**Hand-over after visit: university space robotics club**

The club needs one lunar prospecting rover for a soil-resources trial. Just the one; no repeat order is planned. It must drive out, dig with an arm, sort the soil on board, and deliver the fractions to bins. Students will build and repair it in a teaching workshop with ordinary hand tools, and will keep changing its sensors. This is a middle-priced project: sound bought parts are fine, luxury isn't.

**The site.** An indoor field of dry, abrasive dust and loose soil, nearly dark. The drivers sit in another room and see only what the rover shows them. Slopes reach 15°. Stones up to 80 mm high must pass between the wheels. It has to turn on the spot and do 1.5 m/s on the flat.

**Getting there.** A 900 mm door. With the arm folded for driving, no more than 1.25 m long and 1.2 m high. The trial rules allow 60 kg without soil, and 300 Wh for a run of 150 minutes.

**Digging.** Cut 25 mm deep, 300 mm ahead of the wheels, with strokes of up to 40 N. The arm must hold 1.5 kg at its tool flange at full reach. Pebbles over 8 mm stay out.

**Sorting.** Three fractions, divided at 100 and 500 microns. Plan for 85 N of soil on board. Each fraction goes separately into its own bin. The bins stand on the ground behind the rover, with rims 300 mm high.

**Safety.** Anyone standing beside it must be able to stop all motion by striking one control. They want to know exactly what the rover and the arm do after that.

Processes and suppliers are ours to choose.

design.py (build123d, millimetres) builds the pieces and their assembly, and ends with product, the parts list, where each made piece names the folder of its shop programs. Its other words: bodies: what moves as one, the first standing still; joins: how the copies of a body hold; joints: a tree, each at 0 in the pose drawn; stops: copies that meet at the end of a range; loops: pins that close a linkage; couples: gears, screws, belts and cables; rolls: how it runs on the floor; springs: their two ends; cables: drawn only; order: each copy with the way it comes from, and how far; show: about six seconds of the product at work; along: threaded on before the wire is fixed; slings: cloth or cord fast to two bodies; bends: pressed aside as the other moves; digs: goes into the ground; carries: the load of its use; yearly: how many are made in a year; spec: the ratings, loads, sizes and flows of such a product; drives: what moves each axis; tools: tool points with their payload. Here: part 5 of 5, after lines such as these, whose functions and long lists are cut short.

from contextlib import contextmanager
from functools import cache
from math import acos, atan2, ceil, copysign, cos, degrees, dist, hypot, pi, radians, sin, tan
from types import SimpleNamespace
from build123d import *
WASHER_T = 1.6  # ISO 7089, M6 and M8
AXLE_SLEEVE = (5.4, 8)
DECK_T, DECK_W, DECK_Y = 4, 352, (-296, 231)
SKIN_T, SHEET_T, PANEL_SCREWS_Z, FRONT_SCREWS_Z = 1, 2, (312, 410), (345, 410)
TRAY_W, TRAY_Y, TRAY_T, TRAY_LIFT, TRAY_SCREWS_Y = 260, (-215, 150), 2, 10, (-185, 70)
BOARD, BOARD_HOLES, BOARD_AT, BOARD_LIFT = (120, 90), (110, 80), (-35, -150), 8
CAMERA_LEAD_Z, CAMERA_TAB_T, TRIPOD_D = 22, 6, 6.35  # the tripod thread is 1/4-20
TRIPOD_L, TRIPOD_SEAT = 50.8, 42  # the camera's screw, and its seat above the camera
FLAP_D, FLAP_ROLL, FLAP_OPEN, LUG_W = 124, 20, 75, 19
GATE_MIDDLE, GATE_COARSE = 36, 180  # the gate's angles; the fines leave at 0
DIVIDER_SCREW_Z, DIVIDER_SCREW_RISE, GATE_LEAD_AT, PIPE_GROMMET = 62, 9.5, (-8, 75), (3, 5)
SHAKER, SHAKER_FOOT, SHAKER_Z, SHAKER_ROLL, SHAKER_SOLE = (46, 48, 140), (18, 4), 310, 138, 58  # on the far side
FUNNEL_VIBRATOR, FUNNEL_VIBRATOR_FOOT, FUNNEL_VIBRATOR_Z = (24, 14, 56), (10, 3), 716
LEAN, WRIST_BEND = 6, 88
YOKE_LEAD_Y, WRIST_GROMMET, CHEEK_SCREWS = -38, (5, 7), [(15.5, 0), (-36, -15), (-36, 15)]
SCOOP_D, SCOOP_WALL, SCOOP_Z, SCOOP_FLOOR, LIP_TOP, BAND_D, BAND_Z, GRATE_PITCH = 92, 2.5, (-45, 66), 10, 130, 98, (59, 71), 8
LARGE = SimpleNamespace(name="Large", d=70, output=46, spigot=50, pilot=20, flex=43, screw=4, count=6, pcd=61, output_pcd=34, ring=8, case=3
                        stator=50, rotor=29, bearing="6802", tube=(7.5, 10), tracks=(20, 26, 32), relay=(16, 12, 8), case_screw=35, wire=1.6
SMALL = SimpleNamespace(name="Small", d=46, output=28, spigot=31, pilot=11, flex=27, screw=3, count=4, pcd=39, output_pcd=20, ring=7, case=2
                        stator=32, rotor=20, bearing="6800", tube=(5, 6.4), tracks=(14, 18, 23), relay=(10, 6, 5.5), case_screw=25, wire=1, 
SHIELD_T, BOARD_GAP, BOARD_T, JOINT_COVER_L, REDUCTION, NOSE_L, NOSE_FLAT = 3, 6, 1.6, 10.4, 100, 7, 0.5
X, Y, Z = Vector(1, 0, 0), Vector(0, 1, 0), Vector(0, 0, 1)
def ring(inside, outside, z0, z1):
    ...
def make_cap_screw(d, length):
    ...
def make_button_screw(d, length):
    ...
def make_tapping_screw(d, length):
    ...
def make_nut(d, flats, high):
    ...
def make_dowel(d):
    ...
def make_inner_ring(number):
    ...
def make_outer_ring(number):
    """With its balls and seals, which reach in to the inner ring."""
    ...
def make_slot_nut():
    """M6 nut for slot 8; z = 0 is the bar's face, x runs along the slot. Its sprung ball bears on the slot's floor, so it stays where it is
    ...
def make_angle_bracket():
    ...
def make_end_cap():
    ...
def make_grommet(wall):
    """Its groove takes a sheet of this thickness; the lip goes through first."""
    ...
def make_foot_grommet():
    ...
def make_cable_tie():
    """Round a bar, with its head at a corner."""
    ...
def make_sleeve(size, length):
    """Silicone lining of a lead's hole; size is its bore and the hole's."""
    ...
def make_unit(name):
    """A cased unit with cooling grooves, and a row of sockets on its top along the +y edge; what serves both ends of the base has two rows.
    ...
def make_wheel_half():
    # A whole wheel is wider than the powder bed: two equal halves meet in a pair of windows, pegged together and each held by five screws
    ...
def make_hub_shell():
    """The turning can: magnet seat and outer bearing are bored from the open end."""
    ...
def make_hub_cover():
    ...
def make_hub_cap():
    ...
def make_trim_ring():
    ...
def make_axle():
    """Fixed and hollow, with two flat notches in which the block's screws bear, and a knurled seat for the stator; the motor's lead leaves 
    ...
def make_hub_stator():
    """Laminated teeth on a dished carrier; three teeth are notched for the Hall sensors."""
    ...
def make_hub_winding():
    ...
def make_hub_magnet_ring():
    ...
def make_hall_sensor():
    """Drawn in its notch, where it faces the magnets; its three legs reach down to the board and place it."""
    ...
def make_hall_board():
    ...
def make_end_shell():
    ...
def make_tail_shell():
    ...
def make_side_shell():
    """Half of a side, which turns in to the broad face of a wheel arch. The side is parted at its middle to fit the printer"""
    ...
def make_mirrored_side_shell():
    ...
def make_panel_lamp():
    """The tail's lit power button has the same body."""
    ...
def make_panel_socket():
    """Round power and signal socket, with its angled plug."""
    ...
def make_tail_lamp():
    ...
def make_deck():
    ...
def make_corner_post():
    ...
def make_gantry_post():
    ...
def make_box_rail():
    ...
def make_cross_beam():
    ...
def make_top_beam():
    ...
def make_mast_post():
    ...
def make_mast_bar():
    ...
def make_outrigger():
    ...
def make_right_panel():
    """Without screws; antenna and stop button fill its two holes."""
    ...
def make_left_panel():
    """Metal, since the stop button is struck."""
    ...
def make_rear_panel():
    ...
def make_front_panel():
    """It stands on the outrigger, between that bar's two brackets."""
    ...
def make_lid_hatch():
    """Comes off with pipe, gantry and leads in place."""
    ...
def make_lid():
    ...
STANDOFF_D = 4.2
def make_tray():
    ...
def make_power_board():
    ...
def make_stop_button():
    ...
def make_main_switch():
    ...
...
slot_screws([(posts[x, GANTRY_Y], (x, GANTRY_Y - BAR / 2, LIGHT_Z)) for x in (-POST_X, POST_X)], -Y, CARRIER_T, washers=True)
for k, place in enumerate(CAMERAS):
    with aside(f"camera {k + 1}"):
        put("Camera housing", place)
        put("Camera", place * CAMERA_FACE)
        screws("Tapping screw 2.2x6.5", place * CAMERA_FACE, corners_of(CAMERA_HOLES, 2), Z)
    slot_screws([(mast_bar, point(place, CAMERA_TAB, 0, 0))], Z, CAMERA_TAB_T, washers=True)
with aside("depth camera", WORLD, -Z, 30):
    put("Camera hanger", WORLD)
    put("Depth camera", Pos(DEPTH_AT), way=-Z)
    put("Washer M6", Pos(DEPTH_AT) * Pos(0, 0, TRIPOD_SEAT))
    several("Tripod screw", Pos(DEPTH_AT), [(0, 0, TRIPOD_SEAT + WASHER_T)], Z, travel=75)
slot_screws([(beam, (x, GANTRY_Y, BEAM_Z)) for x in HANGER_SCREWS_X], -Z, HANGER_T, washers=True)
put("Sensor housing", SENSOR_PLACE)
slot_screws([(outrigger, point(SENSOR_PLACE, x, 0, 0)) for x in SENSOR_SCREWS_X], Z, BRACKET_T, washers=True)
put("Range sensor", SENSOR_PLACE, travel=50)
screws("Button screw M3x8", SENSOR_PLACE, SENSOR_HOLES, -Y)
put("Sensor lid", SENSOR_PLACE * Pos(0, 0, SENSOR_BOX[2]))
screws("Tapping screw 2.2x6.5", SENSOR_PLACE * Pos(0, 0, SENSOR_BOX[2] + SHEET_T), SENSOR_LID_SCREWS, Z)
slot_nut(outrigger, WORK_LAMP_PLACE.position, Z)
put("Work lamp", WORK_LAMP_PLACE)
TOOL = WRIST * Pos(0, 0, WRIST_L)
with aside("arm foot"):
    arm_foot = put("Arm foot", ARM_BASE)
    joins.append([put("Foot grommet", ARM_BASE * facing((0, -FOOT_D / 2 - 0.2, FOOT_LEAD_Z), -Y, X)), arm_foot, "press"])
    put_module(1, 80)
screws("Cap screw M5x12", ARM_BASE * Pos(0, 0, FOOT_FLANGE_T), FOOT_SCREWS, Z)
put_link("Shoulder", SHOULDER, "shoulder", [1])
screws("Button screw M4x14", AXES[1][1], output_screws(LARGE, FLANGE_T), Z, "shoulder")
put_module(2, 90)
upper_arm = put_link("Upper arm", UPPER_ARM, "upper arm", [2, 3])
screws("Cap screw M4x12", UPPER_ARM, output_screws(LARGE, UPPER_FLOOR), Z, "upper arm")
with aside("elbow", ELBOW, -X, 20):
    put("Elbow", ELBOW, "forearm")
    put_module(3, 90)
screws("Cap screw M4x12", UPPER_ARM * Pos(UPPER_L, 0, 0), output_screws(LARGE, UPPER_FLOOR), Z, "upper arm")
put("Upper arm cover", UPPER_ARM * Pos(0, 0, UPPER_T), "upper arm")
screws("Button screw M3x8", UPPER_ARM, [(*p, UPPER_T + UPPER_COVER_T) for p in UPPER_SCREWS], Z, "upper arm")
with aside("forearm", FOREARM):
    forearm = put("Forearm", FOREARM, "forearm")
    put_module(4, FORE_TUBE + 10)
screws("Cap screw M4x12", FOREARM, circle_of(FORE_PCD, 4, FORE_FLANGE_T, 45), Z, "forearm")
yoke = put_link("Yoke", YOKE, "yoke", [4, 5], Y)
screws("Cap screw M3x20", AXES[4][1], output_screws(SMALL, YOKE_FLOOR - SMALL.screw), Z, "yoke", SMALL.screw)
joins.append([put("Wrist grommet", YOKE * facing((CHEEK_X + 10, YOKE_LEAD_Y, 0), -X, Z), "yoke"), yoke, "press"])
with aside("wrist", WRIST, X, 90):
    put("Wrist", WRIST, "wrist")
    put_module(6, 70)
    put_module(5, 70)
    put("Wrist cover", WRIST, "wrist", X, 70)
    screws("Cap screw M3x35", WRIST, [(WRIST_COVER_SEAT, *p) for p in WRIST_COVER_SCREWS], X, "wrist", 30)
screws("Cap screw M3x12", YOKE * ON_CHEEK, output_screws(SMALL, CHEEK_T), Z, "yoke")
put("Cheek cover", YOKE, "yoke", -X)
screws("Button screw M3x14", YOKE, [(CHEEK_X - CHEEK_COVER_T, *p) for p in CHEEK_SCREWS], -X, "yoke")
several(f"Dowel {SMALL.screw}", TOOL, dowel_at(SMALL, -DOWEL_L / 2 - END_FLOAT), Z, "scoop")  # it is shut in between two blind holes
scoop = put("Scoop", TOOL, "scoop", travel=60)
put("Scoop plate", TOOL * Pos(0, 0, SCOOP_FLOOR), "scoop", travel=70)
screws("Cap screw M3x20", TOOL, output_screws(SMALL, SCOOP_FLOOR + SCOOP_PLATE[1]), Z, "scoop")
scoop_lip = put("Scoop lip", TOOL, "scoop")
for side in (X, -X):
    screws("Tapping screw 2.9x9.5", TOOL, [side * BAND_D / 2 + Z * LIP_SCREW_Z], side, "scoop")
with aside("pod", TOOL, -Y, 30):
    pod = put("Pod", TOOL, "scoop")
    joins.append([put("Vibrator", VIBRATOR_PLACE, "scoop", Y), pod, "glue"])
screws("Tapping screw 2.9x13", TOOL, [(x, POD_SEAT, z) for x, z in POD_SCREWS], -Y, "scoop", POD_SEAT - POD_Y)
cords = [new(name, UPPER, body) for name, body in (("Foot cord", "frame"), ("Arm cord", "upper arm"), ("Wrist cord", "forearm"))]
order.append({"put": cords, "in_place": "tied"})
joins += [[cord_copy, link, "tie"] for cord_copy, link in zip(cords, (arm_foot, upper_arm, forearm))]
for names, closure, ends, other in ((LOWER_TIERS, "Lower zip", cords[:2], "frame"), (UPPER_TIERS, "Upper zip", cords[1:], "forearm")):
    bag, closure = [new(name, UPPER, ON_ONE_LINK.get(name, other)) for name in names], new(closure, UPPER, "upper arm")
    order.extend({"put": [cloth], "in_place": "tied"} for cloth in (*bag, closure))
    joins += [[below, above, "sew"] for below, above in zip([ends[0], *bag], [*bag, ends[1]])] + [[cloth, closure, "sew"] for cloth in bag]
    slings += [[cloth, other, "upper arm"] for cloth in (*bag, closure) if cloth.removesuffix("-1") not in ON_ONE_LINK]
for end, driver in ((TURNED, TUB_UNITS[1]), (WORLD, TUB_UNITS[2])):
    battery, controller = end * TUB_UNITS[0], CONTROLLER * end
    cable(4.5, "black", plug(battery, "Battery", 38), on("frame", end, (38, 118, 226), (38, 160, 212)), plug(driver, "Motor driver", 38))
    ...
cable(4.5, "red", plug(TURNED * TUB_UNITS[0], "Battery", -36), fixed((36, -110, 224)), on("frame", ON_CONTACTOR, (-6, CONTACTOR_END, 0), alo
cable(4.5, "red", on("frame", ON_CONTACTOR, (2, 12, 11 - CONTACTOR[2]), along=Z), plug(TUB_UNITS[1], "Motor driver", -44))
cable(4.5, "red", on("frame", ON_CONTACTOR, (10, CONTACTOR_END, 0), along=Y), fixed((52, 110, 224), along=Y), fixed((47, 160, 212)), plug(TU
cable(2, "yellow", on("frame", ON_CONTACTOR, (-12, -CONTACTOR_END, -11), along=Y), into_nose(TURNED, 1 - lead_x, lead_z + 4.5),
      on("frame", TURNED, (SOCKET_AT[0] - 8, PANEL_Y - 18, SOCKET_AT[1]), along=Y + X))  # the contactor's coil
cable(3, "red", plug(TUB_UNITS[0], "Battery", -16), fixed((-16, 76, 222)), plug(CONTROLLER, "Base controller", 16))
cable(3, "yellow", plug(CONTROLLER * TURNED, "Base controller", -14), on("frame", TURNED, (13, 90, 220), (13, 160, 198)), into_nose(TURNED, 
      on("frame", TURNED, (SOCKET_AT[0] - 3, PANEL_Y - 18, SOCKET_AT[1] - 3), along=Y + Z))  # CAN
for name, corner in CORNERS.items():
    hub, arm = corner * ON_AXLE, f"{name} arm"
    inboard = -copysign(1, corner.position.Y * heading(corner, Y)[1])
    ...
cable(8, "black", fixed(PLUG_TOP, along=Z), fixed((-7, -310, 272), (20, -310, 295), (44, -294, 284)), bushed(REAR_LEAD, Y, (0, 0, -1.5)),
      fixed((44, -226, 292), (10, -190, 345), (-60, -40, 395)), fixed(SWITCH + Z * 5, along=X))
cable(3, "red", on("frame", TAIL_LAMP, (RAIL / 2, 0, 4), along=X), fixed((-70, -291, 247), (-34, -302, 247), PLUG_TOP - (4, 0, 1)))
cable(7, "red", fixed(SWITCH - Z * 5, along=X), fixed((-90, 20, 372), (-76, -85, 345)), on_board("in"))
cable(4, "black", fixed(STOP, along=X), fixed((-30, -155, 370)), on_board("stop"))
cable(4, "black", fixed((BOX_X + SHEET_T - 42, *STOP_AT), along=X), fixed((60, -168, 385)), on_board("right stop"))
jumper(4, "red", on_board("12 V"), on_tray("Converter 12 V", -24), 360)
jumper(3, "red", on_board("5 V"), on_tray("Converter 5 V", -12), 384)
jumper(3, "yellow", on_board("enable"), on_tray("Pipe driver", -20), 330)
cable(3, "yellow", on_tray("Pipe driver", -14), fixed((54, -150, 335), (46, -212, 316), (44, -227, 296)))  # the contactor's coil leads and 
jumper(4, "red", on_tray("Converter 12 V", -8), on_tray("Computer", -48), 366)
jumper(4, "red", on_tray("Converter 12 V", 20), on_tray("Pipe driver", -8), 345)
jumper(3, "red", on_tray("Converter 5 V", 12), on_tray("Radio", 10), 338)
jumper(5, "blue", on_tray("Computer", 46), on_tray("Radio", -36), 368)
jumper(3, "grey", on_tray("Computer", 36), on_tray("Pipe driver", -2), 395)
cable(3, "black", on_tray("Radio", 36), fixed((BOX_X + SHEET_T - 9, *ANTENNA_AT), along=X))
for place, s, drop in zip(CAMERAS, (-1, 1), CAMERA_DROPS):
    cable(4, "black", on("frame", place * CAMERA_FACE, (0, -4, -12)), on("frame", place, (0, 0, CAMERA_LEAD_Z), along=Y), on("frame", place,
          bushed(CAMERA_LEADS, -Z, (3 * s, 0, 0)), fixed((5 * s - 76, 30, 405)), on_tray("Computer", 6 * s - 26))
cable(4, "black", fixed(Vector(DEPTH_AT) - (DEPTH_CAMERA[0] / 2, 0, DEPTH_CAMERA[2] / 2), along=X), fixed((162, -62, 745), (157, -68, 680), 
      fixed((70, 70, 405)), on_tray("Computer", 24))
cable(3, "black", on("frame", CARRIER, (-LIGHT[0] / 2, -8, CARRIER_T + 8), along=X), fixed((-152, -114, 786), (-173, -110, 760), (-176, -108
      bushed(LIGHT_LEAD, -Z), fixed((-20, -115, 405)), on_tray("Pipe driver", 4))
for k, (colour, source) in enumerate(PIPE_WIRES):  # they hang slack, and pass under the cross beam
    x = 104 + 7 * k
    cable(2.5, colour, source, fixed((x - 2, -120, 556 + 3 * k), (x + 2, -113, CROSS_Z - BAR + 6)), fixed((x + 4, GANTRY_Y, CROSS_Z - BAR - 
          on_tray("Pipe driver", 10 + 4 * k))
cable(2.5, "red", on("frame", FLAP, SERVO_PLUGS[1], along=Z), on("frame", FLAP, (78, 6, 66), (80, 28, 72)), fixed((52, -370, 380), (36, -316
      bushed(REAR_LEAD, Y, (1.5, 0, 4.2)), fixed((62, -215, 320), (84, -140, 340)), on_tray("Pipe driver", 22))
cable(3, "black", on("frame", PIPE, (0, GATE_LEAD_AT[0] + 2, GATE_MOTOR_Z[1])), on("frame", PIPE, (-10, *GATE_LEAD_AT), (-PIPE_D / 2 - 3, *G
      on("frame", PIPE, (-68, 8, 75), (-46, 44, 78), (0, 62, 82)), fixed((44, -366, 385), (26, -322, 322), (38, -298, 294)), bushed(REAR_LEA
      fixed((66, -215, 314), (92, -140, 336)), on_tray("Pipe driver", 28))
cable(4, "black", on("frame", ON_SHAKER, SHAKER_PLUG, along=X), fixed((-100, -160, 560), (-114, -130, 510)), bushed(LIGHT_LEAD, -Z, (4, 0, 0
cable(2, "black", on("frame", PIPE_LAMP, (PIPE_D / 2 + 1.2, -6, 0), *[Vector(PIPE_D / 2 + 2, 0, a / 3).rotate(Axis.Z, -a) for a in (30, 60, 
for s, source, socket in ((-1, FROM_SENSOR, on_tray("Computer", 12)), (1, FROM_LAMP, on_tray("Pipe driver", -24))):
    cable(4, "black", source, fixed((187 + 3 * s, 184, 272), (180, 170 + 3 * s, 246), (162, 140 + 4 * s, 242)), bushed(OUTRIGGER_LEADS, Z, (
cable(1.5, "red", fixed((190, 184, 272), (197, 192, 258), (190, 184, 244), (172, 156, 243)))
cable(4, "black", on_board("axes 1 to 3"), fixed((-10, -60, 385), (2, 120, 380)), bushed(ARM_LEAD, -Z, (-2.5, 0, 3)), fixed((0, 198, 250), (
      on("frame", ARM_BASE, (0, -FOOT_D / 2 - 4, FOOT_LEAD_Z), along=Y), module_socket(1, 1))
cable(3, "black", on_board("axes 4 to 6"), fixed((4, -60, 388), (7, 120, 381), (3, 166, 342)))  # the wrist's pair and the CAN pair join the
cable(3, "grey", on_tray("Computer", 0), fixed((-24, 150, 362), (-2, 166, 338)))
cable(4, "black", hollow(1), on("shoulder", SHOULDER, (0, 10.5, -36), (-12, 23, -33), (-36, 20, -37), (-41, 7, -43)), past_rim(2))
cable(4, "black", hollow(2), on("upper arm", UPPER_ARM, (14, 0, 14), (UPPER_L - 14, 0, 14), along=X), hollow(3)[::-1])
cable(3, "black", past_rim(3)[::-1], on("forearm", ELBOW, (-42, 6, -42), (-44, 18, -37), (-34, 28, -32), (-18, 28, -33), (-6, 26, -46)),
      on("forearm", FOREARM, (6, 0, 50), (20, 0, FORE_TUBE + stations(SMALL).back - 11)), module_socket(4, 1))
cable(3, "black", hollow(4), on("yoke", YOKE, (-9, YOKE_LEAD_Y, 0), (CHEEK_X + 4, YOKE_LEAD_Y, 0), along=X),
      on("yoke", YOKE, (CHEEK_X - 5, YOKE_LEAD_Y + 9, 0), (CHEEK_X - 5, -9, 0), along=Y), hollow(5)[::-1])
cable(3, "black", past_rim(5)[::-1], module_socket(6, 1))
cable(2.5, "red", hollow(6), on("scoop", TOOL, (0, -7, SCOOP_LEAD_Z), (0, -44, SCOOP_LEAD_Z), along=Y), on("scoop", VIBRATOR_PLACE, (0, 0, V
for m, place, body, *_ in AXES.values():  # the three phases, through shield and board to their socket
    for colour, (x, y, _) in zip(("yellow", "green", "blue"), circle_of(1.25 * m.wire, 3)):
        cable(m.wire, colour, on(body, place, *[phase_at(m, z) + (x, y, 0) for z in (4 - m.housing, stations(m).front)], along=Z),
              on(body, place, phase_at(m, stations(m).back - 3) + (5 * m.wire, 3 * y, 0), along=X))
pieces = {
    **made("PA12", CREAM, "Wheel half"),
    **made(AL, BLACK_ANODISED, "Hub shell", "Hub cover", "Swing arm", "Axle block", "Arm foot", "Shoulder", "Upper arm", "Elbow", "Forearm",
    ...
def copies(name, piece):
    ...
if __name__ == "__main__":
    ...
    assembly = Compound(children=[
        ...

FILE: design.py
        *copies("End shell", make_end_shell()),  # End shell
        *copies("Tail shell", make_tail_shell()),  # Tail shell
        *copies("Power button", make_panel_lamp()),  # Power button
        *copies("Thin nut M12", make_nut(12, 18, 6)),  # Thin nut M12
        *copies("Panel socket", make_panel_socket()),  # Panel socket
        *copies("Side shell", make_side_shell()),  # Side shell
        *copies("Mirrored side shell", make_mirrored_side_shell()),  # Mirrored side shell
        *copies("Panel lamp", make_panel_lamp()),  # Panel lamp
        *copies("Tail lamp", make_tail_lamp()),  # Tail lamp
        *copies("Axle", make_axle()),  # Axle
        *copies("Axle sleeve", make_sleeve(AXLE_SLEEVE, 4.5)),  # Axle sleeve
        *copies("Hub stator", make_hub_stator()),  # Hub stator
        *copies("Hub winding", make_hub_winding()),  # Hub winding
        *copies("Hall sensor", make_hall_sensor()),  # Hall sensor
        *copies("Hall board", make_hall_board()),  # Hall board
        *copies("Hub shell", make_hub_shell()),  # Hub shell
        *copies("Bearing 6001 outer ring", make_outer_ring("6001")),  # Bearing 6001 outer ring
        *copies("Bearing 6001 inner ring", make_inner_ring("6001")),  # Bearing 6001 inner ring
        *copies("Hub magnet ring", make_hub_magnet_ring()),  # Hub magnet ring
        *copies("Hub cover", make_hub_cover()),  # Hub cover
        *copies("Bearing 6002 outer ring", make_outer_ring("6002")),  # Bearing 6002 outer ring
        *copies("Bearing 6002 inner ring", make_inner_ring("6002")),  # Bearing 6002 inner ring
        *copies("Trim ring", make_trim_ring()),  # Trim ring
        *copies("Hub cap", make_hub_cap()),  # Hub cap
        *copies("Wheel half", make_wheel_half()),  # Wheel half
        *copies("Deck", make_deck()),  # Deck
        *copies("Grommet for 4 mm", make_grommet(DECK_T)),  # Grommet for 4 mm
        *copies("Corner post", make_corner_post()),  # Corner post
        *copies("Gantry post", make_gantry_post()),  # Gantry post
        *copies("Angle bracket", make_angle_bracket()),  # Angle bracket
        *copies("Lock nut M6", make_nut(6, 10, 7)),  # Lock nut M6
        *copies("Slot nut", make_slot_nut()),  # Slot nut
        *copies("Box rail", make_box_rail()),  # Box rail
        *copies("Spacer", ring(5.3, 10, 0, TRAY_LIFT)),  # Spacer
        *copies("Tray", make_tray()),  # Tray
        *copies("Standoff", ring(3, STANDOFF_D, 0, BOARD_LIFT)),  # Standoff
        *copies("Computer", make_unit("Computer")),  # Computer
        *copies("Radio", make_unit("Radio")),  # Radio
        *copies("Converter 12 V", make_unit("Converter 12 V")),  # Converter 12 V
        *copies("Converter 5 V", make_unit("Converter 5 V")),  # Converter 5 V
        *copies("Pipe driver", make_unit("Pipe driver")),  # Pipe driver
        *copies("Power board", make_power_board()),  # Power board
        *copies("Outrigger", make_outrigger()),  # Outrigger
        *copies("Black angle bracket", make_angle_bracket()),  # Black angle bracket
        *copies("Rear panel", make_rear_panel()),  # Rear panel
        *copies("Grommet for 1 mm", make_grommet(SKIN_T)),  # Grommet for 1 mm
        *copies("Front panel", make_front_panel()),  # Front panel
        *copies("Washer M6", ring(6.4, 12, 0, WASHER_T)),  # Washer M6
        *copies("Right panel", make_right_panel()),  # Right panel
        *copies("Antenna", make_antenna()),  # Antenna
        *copies("Thin nut M6", make_nut(6, 10, 3.2)),  # Thin nut M6
        *copies("Left panel", make_left_panel()),  # Left panel
        *copies("Stop button", make_stop_button()),  # Stop button
        *copies("Ring nut", make_nut(22, 27, 6)),  # Ring nut
        *copies("Main switch", make_main_switch()),  # Main switch
        *copies("Lid", make_lid()),  # Lid
        *copies("Lid hatch", make_lid_hatch()),  # Lid hatch
        *copies("Cross beam", make_cross_beam()),  # Cross beam
        *copies("Clamp foot", make_clamp_foot()),  # Clamp foot
        *copies("Rubber mount", make_rubber_mount()),  # Rubber mount
        *copies("Clamp block", make_clamp_block()),  # Clamp block
        *copies("Lower clamp", make_lower_clamp()),  # Lower clamp
        *copies("Washer M8", ring(8.4, 16, 0, WASHER_T)),  # Washer M8
        *copies("Pipe", make_pipe()),  # Pipe
        *copies("Clevis", make_clevis()),  # Clevis
        *copies("Lock nut M4", make_nut(4, 7, 5)),  # Lock nut M4
        *copies("Screen frame", make_screen_frame()),  # Screen frame
        *copies("Fine mesh", make_mesh(0.2)),  # Fine mesh
        *copies("Edge seal", make_edge_seal()),  # Edge seal
        *copies("Screen carrier", make_screen_carrier()),  # Screen carrier
        *copies("Coarse mesh", make_mesh(0.6)),  # Coarse mesh
        *copies("Outlet divider", make_outlet_divider()),  # Outlet divider
        *copies("Gate motor", make_gate_motor()),  # Gate motor
        *copies("Gate hub", make_gate_hub()),  # Gate hub
        *copies("Gate felt", make_gate_felt()),  # Gate felt
        *copies("Gate", make_gate()),  # Gate
        *copies("Pipe grommet", make_sleeve(PIPE_GROMMET, 5)),  # Pipe grommet
        *copies("Funnel", make_funnel()),  # Funnel
        *copies("Funnel vibrator", vibration_motor(FUNNEL_VIBRATOR, FUNNEL_VIBRATOR_FOOT, 2.9)),  # Funnel vibrator
        *copies("Shaker", vibration_motor(SHAKER, SHAKER_FOOT, 6)),  # Shaker
        *copies("Shaker saddle", make_shaker_saddle()),  # Shaker saddle
        *copies("Pipe lamp", make_pipe_lamp()),  # Pipe lamp
        *copies("Flap", make_flap()),  # Flap
        *copies("Flap gasket", make_flap_gasket()),  # Flap gasket
        *copies("Servo case", make_servo_case()),  # Servo case
        *copies("Servo horn", make_servo_horn()),  # Servo horn
        *copies("Flap crank", make_flap_crank()),  # Flap crank
        *copies("Upper clamp", make_upper_clamp()),  # Upper clamp
        *copies("Top beam", make_top_beam()),  # Top beam
        *copies("Mast post", make_mast_post()),  # Mast post
        *copies("Mast bar", make_mast_bar()),  # Mast bar
        *copies("End cap", make_end_cap()),  # End cap
        *copies("Cable tie", make_cable_tie()),  # Cable tie
        *copies("Light carrier", make_light_carrier()),  # Light carrier
        *copies("Light bar", make_light_bar()),  # Light bar
        *copies("Light lens", make_light_lens()),  # Light lens
        *copies("Camera housing", make_camera_housing()),  # Camera housing
        *copies("Camera", make_camera()),  # Camera
        *copies("Camera hanger", make_camera_hanger()),  # Camera hanger
        *copies("Depth camera", make_depth_camera()),  # Depth camera
        *copies("Tripod screw", make_cap_screw(TRIPOD_D, TRIPOD_L)),  # Tripod screw
        *copies("Sensor housing", make_sensor_housing()),  # Sensor housing
        *copies("Range sensor", make_range_sensor()),  # Range sensor
        *copies("Sensor lid", make_sensor_lid()),  # Sensor lid
        *copies("Work lamp", make_work_lamp()),  # Work lamp
        *copies("Arm foot", make_arm_foot()),  # Arm foot
        *copies("Foot grommet", make_foot_grommet()),  # Foot grommet
        *copies("Large housing", make_large_housing()),  # Large housing
        *copies("Bearing 6802 outer ring", make_outer_ring("6802")),  # Bearing 6802 outer ring
        *copies("Bearing 6802 inner ring", make_inner_ring("6802")),  # Bearing 6802 inner ring
        *copies("Large stator", joint_stator(LARGE)),  # Large stator
        *copies("Large shaft", make_large_shaft()),  # Large shaft
        *copies("Large rotor", joint_rotor(LARGE)),  # Large rotor
        *copies("Large shield", make_large_shield()),  # Large shield
        *copies("Large lead sleeve", make_sleeve(LARGE.sleeve, SHIELD_T + 3)),  # Large lead sleeve
        *copies("Large motor magnet", motor_magnet(LARGE)),  # Large motor magnet
        *copies("Large reducer case", reducer_case(LARGE)),  # Large reducer case
        *copies("Large wave generator", wave_generator(LARGE)),  # Large wave generator
        *copies("Large reducer output", reducer_output(LARGE)),  # Large reducer output
        *copies("Large output magnet", output_magnet(LARGE)),  # Large output magnet
        *copies("Large cover", make_large_cover()),  # Large cover
        *copies("Large driver", joint_driver(LARGE)),  # Large driver
        *copies("Shoulder", make_shoulder()),  # Shoulder
        *copies("Upper arm", make_upper_arm()),  # Upper arm
        *copies("Elbow", make_elbow()),  # Elbow
        *copies("Upper arm cover", make_upper_arm_cover()),  # Upper arm cover
        *copies("Forearm", make_forearm()),  # Forearm
        *copies("Small housing", make_small_housing()),  # Small housing
        *copies("Bearing 6800 outer ring", make_outer_ring("6800")),  # Bearing 6800 outer ring
        *copies("Bearing 6800 inner ring", make_inner_ring("6800")),  # Bearing 6800 inner ring
        *copies("Small stator", joint_stator(SMALL)),  # Small stator
        *copies("Small shaft", make_small_shaft()),  # Small shaft
        *copies("Small rotor", joint_rotor(SMALL)),  # Small rotor
        *copies("Small shield", make_small_shield()),  # Small shield
        *copies("Small lead sleeve", make_sleeve(SMALL.sleeve, SHIELD_T + 3)),  # Small lead sleeve
        *copies("Small motor magnet", motor_magnet(SMALL)),  # Small motor magnet
        *copies("Small reducer case", reducer_case(SMALL)),  # Small reducer case
        *copies("Small wave generator", wave_generator(SMALL)),  # Small wave generator
        *copies("Small reducer output", reducer_output(SMALL)),  # Small reducer output
        *copies("Small output magnet", output_magnet(SMALL)),  # Small output magnet
        *copies("Small driver", joint_driver(SMALL)),  # Small driver
        *copies("Yoke", make_yoke()),  # Yoke
        *copies("Wrist", make_wrist()),  # Wrist
        *copies("Wrist grommet", make_sleeve(WRIST_GROMMET, 10)),  # Wrist grommet
        *copies("Wrist cover", make_wrist_cover()),  # Wrist cover

        *copies("Cheek cover", make_cheek_cover()),  # Cheek cover
        *copies("Scoop", make_scoop()),  # Scoop
        *copies("Scoop plate", make_scoop_plate()),  # Scoop plate
        *copies("Scoop lip", make_scoop_lip()),  # Scoop lip
        *copies("Pod", make_pod()),  # Pod
        *copies("Vibrator", make_vibrator()),  # Vibrator
        *copies("Foot cord", make_foot_cord()),  # Foot cord
        *copies("Arm cord", make_arm_cord()),  # Arm cord
        *copies("Wrist cord", make_wrist_cord()),  # Wrist cord
        *copies("Foot tuck", make_foot_tuck()),  # Foot tuck
        *copies("Foot cuff", make_foot_cuff()),  # Foot cuff
        *copies("Base tier", make_base_tier()),  # Base tier
        *copies("Shoulder tier", make_shoulder_tier()),  # Shoulder tier
        *copies("Lower waist cuff", make_lower_waist_cuff()),  # Lower waist cuff
        *copies("Upper waist cuff", make_upper_waist_cuff()),  # Upper waist cuff
        *copies("Arm tier", make_arm_tier()),  # Arm tier
        *copies("Blouse tier", make_blouse_tier()),  # Blouse tier
        *copies("Elbow tier", make_elbow_tier()),  # Elbow tier
        *copies("Forearm tier", make_forearm_tier()),  # Forearm tier
        *copies("Wrist cuff", make_wrist_cuff()),  # Wrist cuff
        *copies("Lower zip", make_zip(LOWER_TIERS)),  # Lower zip
        *copies("Upper zip", make_zip(UPPER_TIERS)),  # Upper zip
        *copies("Dowel 3", make_dowel(3)),  # Dowel 3
        *copies("Dowel 4", make_dowel(4)),  # Dowel 4
        *copies("Button screw M3x6", make_button_screw(3, 6)),  # Button screw M3x6
        *copies("Button screw M3x8", make_button_screw(3, 8)),  # Button screw M3x8
        *copies("Button screw M3x10", make_button_screw(3, 10)),  # Button screw M3x10
        *copies("Button screw M3x12", make_button_screw(3, 12)),  # Button screw M3x12
        *copies("Button screw M3x14", make_button_screw(3, 14)),  # Button screw M3x14
        *copies("Button screw M4x8", make_button_screw(4, 8)),  # Button screw M4x8
        *copies("Button screw M4x14", make_button_screw(4, 14)),  # Button screw M4x14
        *copies("Button screw M5x16", make_button_screw(5, 16)),  # Button screw M5x16
        *copies("Button screw M5x25", make_button_screw(5, 25)),  # Button screw M5x25
        *copies("Button screw M6x8", make_button_screw(6, 8)),  # Button screw M6x8
        *copies("Button screw M6x10", make_button_screw(6, 10)),  # Button screw M6x10
        *copies("Button screw M6x12", make_button_screw(6, 12)),  # Button screw M6x12
        *copies("Button screw M6x14", make_button_screw(6, 14)),  # Button screw M6x14
        *copies("Button screw M6x16", make_button_screw(6, 16)),  # Button screw M6x16
        *copies("Button screw M6x20", make_button_screw(6, 20)),  # Button screw M6x20
        *copies("Button screw M8x20", make_button_screw(8, 20)),  # Button screw M8x20
        *copies("Button screw M8x40", make_button_screw(8, 40)),  # Button screw M8x40
        *copies("Cap screw M3x12", make_cap_screw(3, 12)),  # Cap screw M3x12
        *copies("Cap screw M3x16", make_cap_screw(3, 16)),  # Cap screw M3x16
        *copies("Cap screw M3x20", make_cap_screw(3, 20)),  # Cap screw M3x20
        *copies("Cap screw M3x25", make_cap_screw(3, 25)),  # Cap screw M3x25
        *copies("Cap screw M3x35", make_cap_screw(3, 35)),  # Cap screw M3x35
        *copies("Cap screw M4x12", make_cap_screw(4, 12)),  # Cap screw M4x12
        *copies("Cap screw M4x35", make_cap_screw(4, 35)),  # Cap screw M4x35
        *copies("Cap screw M5x12", make_cap_screw(5, 12)),  # Cap screw M5x12
        *copies("Cap screw M5x16", make_cap_screw(5, 16)),  # Cap screw M5x16
        *copies("Cap screw M5x50", make_cap_screw(5, 50)),  # Cap screw M5x50
        *copies("Cap screw M6x12", make_cap_screw(6, 12)),  # Cap screw M6x12
        *copies("Cap screw M6x20", make_cap_screw(6, 20)),  # Cap screw M6x20
        *copies("Cap screw M8x25", make_cap_screw(8, 25)),  # Cap screw M8x25
        *copies("Tapping screw 2.2x6.5", make_tapping_screw(2.2, 6.5)),  # Tapping screw 2.2x6.5
        *copies("Tapping screw 2.9x9.5", make_tapping_screw(2.9, 9.5)),  # Tapping screw 2.9x9.5
        *copies("Tapping screw 2.9x13", make_tapping_screw(2.9, 13)),  # Tapping screw 2.9x13
        *copies("Tapping screw 2.9x19", make_tapping_screw(2.9, 19)),  # Tapping screw 2.9x19
    ])


def arm_pose(turn, upper, fore, tool, roll=0, twist=0):
    """Joint values for upper arm, forearm and tool at these angles above the forward level."""
    return {"arm 1": turn, "arm 2": upper - 90 - LEAN, "arm 3": fore - upper + 90, "arm 4": roll, "arm 5": tool - fore - WRIST_BEND, "arm 6": twist}


product = {
    "name": "MoLES3 lunar regolith rover with scoop arm and screening pipe",
    "yearly": 1,
    "pieces": pieces,
    "bodies": bodies,
    "joins": joins,
    "joints": joints,
    "loops": loops,
    "stops": stops,
    "couples": couples,
    "springs": springs,
    "slings": slings,
    "bends": bends,
    "drives": drives,
    "tools": [{"on": scoop, "at": point(TOOL, 0, 0, 0), "payload_kg": 1.5}],  # at the flange; a full scoop holds 0.55 kg
    "digs": [scoop_lip, scoop],
    "carries": [{"on": [pipe], "newtons": 85}],  # 5.7 litres of soil
    "rolls": {"along": [0, 1, 0], "wheels": wheels},
    "cables": cables,
    "order": order,
    "show": [{"move": {"roll": 300, **arm_pose(15, 45, -45, -30)}, "seconds": 1.2},  # drive up, reach out
             {"move": arm_pose(15, 4, -100, -35), "seconds": 0.8},  # the lip goes 30 mm into the soil
             {"move": arm_pose(15, 1, -78, -27, 12, -15), "seconds": 0.6},  # and forward through it
             {"move": arm_pose(0, 35, -40, 45), "seconds": 0.8},  # lift the full scoop
             {"move": arm_pose(0, 92, 88, 168), "seconds": 1.2},  # pour into the funnel
             {"move": {"roll": 0, **arm_pose(0, 90 + LEAN, LEAN, LEAN + WRIST_BEND)}, "seconds": 1.2},  # back up to the bins
             {"move": {"flap": FLAP_OPEN}, "seconds": 0.6},  # the fines run out
             {"move": {"gate": GATE_MIDDLE}, "seconds": 0.3},  # then the middle fraction, on each side
             {"move": {"gate": -GATE_MIDDLE}, "seconds": 0.3},
             {"move": {"gate": GATE_COARSE}, "seconds": 0.5},  # and the coarse grains
             {"move": {"gate": 0}, "seconds": 0.4},
             {"move": {"flap": 0}, "seconds": 0.5}],
    "spec": {"grams": 42000, "volts": 24, "watts": 120, "run_hours": 2.5,
             "loads": [{"on": scoop_lip, "newtons": 40, "way": heading(TOOL, -Y), "at": point(TOOL, 0, SCOOP_D / 2, LIP_TOP - 5)}]},  # the hardest stroke of a dig: 9 N m on axis 5
}
